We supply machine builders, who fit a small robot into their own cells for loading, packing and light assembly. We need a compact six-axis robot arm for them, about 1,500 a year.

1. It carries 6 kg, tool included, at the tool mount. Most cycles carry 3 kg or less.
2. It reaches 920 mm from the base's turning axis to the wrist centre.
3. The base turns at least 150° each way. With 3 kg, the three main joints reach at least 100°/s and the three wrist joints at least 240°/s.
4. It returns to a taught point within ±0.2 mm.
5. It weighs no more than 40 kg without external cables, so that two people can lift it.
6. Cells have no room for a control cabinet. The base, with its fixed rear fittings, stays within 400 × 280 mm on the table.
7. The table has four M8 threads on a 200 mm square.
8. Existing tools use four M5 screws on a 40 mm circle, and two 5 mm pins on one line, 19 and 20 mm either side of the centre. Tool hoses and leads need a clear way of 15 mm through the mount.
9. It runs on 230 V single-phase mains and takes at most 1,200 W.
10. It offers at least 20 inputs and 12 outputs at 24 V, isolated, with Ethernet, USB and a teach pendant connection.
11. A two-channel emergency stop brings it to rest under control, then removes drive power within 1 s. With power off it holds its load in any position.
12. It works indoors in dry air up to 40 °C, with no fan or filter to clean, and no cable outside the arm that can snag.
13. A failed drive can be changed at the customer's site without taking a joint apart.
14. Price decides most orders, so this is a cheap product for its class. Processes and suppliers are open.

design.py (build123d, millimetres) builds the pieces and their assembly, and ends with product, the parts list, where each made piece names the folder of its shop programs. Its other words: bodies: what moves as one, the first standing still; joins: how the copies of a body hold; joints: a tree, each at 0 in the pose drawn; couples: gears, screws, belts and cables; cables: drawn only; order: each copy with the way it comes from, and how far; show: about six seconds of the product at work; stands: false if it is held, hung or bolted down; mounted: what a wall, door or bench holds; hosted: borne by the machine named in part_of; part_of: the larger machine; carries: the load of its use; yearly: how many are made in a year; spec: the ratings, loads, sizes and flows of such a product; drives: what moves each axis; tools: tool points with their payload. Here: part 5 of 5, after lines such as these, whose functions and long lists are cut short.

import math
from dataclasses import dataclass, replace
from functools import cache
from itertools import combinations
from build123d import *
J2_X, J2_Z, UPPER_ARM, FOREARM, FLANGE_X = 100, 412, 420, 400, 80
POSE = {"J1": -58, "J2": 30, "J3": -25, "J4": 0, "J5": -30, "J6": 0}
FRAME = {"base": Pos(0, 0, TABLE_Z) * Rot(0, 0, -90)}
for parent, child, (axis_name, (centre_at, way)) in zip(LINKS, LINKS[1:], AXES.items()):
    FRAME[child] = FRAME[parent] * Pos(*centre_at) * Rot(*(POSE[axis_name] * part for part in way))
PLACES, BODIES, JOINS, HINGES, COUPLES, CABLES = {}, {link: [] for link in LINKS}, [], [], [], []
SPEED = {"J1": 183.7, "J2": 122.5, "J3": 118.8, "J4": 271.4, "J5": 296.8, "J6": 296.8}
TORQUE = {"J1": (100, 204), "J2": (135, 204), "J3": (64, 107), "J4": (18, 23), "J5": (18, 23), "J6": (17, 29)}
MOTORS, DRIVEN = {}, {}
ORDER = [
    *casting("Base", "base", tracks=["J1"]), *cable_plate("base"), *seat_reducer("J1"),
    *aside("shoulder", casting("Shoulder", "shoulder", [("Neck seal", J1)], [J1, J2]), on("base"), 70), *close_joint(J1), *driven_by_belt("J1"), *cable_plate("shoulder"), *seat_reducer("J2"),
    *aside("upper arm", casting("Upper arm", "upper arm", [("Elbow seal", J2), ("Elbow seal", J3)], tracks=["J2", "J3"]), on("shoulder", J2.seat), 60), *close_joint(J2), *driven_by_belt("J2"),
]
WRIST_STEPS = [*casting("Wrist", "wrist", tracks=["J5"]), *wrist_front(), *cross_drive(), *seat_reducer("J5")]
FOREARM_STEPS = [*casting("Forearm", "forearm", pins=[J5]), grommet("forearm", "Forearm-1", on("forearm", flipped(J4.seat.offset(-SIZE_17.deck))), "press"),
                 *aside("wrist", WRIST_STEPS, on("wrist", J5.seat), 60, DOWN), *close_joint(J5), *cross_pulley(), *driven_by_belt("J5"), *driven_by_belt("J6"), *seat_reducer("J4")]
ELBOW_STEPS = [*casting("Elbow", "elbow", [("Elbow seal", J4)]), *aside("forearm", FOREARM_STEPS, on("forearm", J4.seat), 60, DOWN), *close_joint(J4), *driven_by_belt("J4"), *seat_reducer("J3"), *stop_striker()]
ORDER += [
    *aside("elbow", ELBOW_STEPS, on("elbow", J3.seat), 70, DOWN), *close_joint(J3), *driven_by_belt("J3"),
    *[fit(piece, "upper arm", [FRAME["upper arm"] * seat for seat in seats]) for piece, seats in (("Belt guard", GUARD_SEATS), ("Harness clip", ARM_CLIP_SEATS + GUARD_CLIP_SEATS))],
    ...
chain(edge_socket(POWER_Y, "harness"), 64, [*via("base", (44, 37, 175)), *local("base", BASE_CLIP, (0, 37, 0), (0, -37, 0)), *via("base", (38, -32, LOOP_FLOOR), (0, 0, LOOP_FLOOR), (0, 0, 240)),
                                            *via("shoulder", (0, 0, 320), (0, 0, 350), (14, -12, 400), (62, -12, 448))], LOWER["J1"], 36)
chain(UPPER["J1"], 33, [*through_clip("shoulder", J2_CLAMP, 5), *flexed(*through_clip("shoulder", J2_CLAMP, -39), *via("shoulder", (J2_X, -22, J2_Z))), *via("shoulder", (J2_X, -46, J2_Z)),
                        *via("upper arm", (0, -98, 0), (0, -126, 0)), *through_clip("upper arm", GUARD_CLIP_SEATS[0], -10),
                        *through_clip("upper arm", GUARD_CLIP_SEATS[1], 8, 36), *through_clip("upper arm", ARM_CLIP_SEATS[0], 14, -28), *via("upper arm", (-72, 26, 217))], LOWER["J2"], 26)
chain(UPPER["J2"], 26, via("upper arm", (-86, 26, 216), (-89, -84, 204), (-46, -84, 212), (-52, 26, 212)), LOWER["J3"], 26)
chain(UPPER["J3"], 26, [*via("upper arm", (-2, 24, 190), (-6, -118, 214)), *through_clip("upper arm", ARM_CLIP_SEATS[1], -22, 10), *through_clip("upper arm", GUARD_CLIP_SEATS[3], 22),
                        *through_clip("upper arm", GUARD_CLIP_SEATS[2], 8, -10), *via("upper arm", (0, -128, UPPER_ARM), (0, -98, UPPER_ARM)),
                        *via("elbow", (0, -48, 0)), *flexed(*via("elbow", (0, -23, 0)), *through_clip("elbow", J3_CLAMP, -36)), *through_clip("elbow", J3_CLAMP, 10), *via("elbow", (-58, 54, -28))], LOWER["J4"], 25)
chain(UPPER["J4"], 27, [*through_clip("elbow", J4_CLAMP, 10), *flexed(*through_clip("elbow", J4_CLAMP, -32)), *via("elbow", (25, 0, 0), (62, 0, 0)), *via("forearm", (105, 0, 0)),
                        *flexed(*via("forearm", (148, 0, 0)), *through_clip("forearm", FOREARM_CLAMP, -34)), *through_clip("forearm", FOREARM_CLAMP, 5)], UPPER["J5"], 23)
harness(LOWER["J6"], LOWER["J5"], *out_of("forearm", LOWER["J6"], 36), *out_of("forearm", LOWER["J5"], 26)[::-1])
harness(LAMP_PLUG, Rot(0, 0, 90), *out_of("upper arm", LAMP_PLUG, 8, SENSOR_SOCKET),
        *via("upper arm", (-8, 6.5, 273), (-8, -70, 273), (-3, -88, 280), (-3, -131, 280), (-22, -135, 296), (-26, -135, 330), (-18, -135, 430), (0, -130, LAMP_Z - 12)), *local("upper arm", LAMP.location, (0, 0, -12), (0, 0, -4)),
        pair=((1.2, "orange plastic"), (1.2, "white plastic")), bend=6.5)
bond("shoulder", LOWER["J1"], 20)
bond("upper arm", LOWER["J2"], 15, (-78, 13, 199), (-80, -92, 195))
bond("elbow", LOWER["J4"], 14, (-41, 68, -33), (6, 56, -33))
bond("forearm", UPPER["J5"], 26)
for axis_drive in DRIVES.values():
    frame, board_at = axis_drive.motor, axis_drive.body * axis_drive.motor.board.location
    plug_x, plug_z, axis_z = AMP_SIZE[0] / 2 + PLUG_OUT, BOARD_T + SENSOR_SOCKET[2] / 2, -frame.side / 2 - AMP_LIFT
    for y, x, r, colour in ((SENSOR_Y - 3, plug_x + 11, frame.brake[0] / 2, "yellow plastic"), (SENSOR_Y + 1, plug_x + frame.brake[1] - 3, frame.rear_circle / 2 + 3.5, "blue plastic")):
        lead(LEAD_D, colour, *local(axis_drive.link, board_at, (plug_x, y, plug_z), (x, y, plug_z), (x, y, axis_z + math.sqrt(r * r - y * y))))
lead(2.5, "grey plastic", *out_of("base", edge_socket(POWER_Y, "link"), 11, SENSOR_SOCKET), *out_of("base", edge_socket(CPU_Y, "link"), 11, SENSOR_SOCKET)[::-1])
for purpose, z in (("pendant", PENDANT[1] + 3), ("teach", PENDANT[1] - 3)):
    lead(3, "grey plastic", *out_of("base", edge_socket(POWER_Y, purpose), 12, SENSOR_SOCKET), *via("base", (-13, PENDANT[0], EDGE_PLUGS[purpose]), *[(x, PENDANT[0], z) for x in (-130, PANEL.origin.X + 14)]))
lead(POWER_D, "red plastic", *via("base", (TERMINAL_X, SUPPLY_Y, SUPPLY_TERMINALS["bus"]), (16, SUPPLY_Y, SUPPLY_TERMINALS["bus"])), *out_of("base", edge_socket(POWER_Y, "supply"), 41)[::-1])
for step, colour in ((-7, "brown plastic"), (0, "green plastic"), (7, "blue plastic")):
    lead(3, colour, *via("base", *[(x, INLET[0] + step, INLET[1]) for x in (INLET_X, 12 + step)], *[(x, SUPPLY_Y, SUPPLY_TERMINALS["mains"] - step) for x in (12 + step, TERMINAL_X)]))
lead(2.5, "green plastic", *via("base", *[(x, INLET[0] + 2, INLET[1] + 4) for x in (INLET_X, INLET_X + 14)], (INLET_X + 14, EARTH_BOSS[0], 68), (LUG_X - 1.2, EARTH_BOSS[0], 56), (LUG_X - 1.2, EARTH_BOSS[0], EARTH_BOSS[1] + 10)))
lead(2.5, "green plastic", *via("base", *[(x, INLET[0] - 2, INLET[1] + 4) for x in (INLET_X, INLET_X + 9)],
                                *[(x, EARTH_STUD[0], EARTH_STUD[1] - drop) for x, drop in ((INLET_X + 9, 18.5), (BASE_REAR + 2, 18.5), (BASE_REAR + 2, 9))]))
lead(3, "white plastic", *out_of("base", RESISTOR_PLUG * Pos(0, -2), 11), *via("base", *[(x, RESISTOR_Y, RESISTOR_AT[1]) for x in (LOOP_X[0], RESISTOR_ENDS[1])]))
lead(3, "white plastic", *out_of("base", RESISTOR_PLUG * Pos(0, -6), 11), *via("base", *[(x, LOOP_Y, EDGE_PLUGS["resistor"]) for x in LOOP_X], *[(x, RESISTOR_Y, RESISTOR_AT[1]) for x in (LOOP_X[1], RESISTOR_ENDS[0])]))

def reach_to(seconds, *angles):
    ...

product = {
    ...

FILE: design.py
    # The J6 belt crosses J5, so its motor also turns by J5's angle; the couple gives only J6's share
    "couples": COUPLES,
    "drives": [{"joint": name, "by": MOTORS[name], "rated": rated, "peak": peak, "speed": SPEED[name], "brake": True, **({"with": "J5"} if name == "J6" else {})} for name, (rated, peak) in TORQUE.items()],
    "tools": [{"on": "Tool flange-1", "at": list((FRAME["flange"] * Pos(FLANGE_X, 0, 0)).position), "payload_kg": 6}],
    # Mains, 100-240 V, 1.2 kVA: fused inlet -> brown, blue and green cores -> supply. Two more green cores earth the base and the rear panel, each at its own terminal.
    # Motor 48 V, 9.4 A and 19 A peak: supply -> red cable -> power board -> 25 A fuse -> ideal diode -> two soft-starting transistor switches in series -> 2000 uF -> black harness cable (3 x 2.5 mm2, with earth).
    # Earth: supply -> red cable -> a pour on the power board -> black harness cable -> each amplifier's earth pad and motor housing. Green branches go to terminals on shoulder, upper arm, elbow and forearm.
    # The harness ends in the forearm. Wrist and flange hold nothing electric, and a powered tool brings its own earth core through the hollow wrist.
    # The path planner keeps what the six drives draw from the motor bus, losses included, within 900 W peak and 450 W mean, and what they return in braking within 1200 W.
    # With 6 kg it also keeps J3 to 12 rad/s2, for the J4 bearing.
    # Braking: above 52 V the power board switches the bus onto the brake resistor (white leads of 2.5 mm2, 24 A and 1230 W in pulses, a 15 A fuse of its own); it watches that switch, and cuts the bus if it sticks.
    # Control 48 V, 3 A: its own fuse -> grey harness cable -> 12 V and 3.3 V converters on each amplifier.
    # Safe 48 V, 0.8 A: control 48 V -> force-guided relays K1 and K2 in series -> grey harness cable -> the six brakes and the enable of all gate drivers. The motors cannot feed it.
    # 12 V, 3 A: converter on the power board, from the control 48 V -> stop circuit, processor board (grey link), pendant socket (grey lead, with its RS-485 pair and mode line).
    # The pendant's 12 V and the 5 V of the USB A socket each pass a resettable fuse of 0.75 A.
    # The 24 inputs and 16 outputs are isolated, and work on the cell's own 24 V.
    # The black and grey cables (control 48 V, safe 48 V and the RS-485 pair) run through the four sleeves from amplifier to amplifier, J1 to J6, in six lengths with a plug at each end.
    # Their cores are torsion-rated robot wire: IEC 60228 class 6 with strands of 0.08, in ETFE, ordered for 1 degree a mm each way and 10 million cycles.
    # Each amplifier plugs onto its stator's pins (11.2 A, with 22 A peak on J1 and 17 A on J2; 7.5 A and 10 A on J3; 4 A and 7 A on J4 to J6), lifts its brake (yellow, 48 V 0.15 A) and reads its encoder (blue, 3.3 V 0.1 A).
    # Stop circuit: two pulsed channels, each through the cell's stop button (stop socket), the pendant's (second grey lead), and the safeguard or, in teach mode, the enabling switch.
    # When either channel opens, the servos stop all axes on their path within 0.35 s. After 0.6 s that channel's own timer drops one relay and one bus switch (stop category 1):
    # the bridges are blocked, all brakes close at rest, the chopper empties the bus and the logic stays live. Each stage and each delay is read back and tested singly before a start.
    # With the stop reset and the bus off, the pendant can lift one brake at a time.
    # Lamp: J3's amplifier lights it while the motors have power -> orange and white leads -> top of the upper arm.
    "cables": CABLES,
    "order": ORDER,
    "show": [reach_to(1.5, -60, -35, -20, 0, -35, 0), reach_to(0.6, -60, -50, -18, 0, -22, 0), reach_to(0.6, -60, -25, -10, 0, -55, 0), reach_to(1.5, 55, -20, 25, 90, 60, 180),
             reach_to(1.2, 115, -45, -15, 0, -30, 90), reach_to(1.6, *POSE.values())],
    "carries": [{"on": ["Tool flange-1"], "newtons": 59}],
    "stands": False,
    "mounted": ["Base-1"],
    "part_of": "robot cell, whose table takes the four foot bolts",
    "spec": {"grams": 40000, "volts": 230, "watts": 1200, "mates": [["Base-1", "holes 200"], ["Tool flange-1", "PCD 40"]]},
}
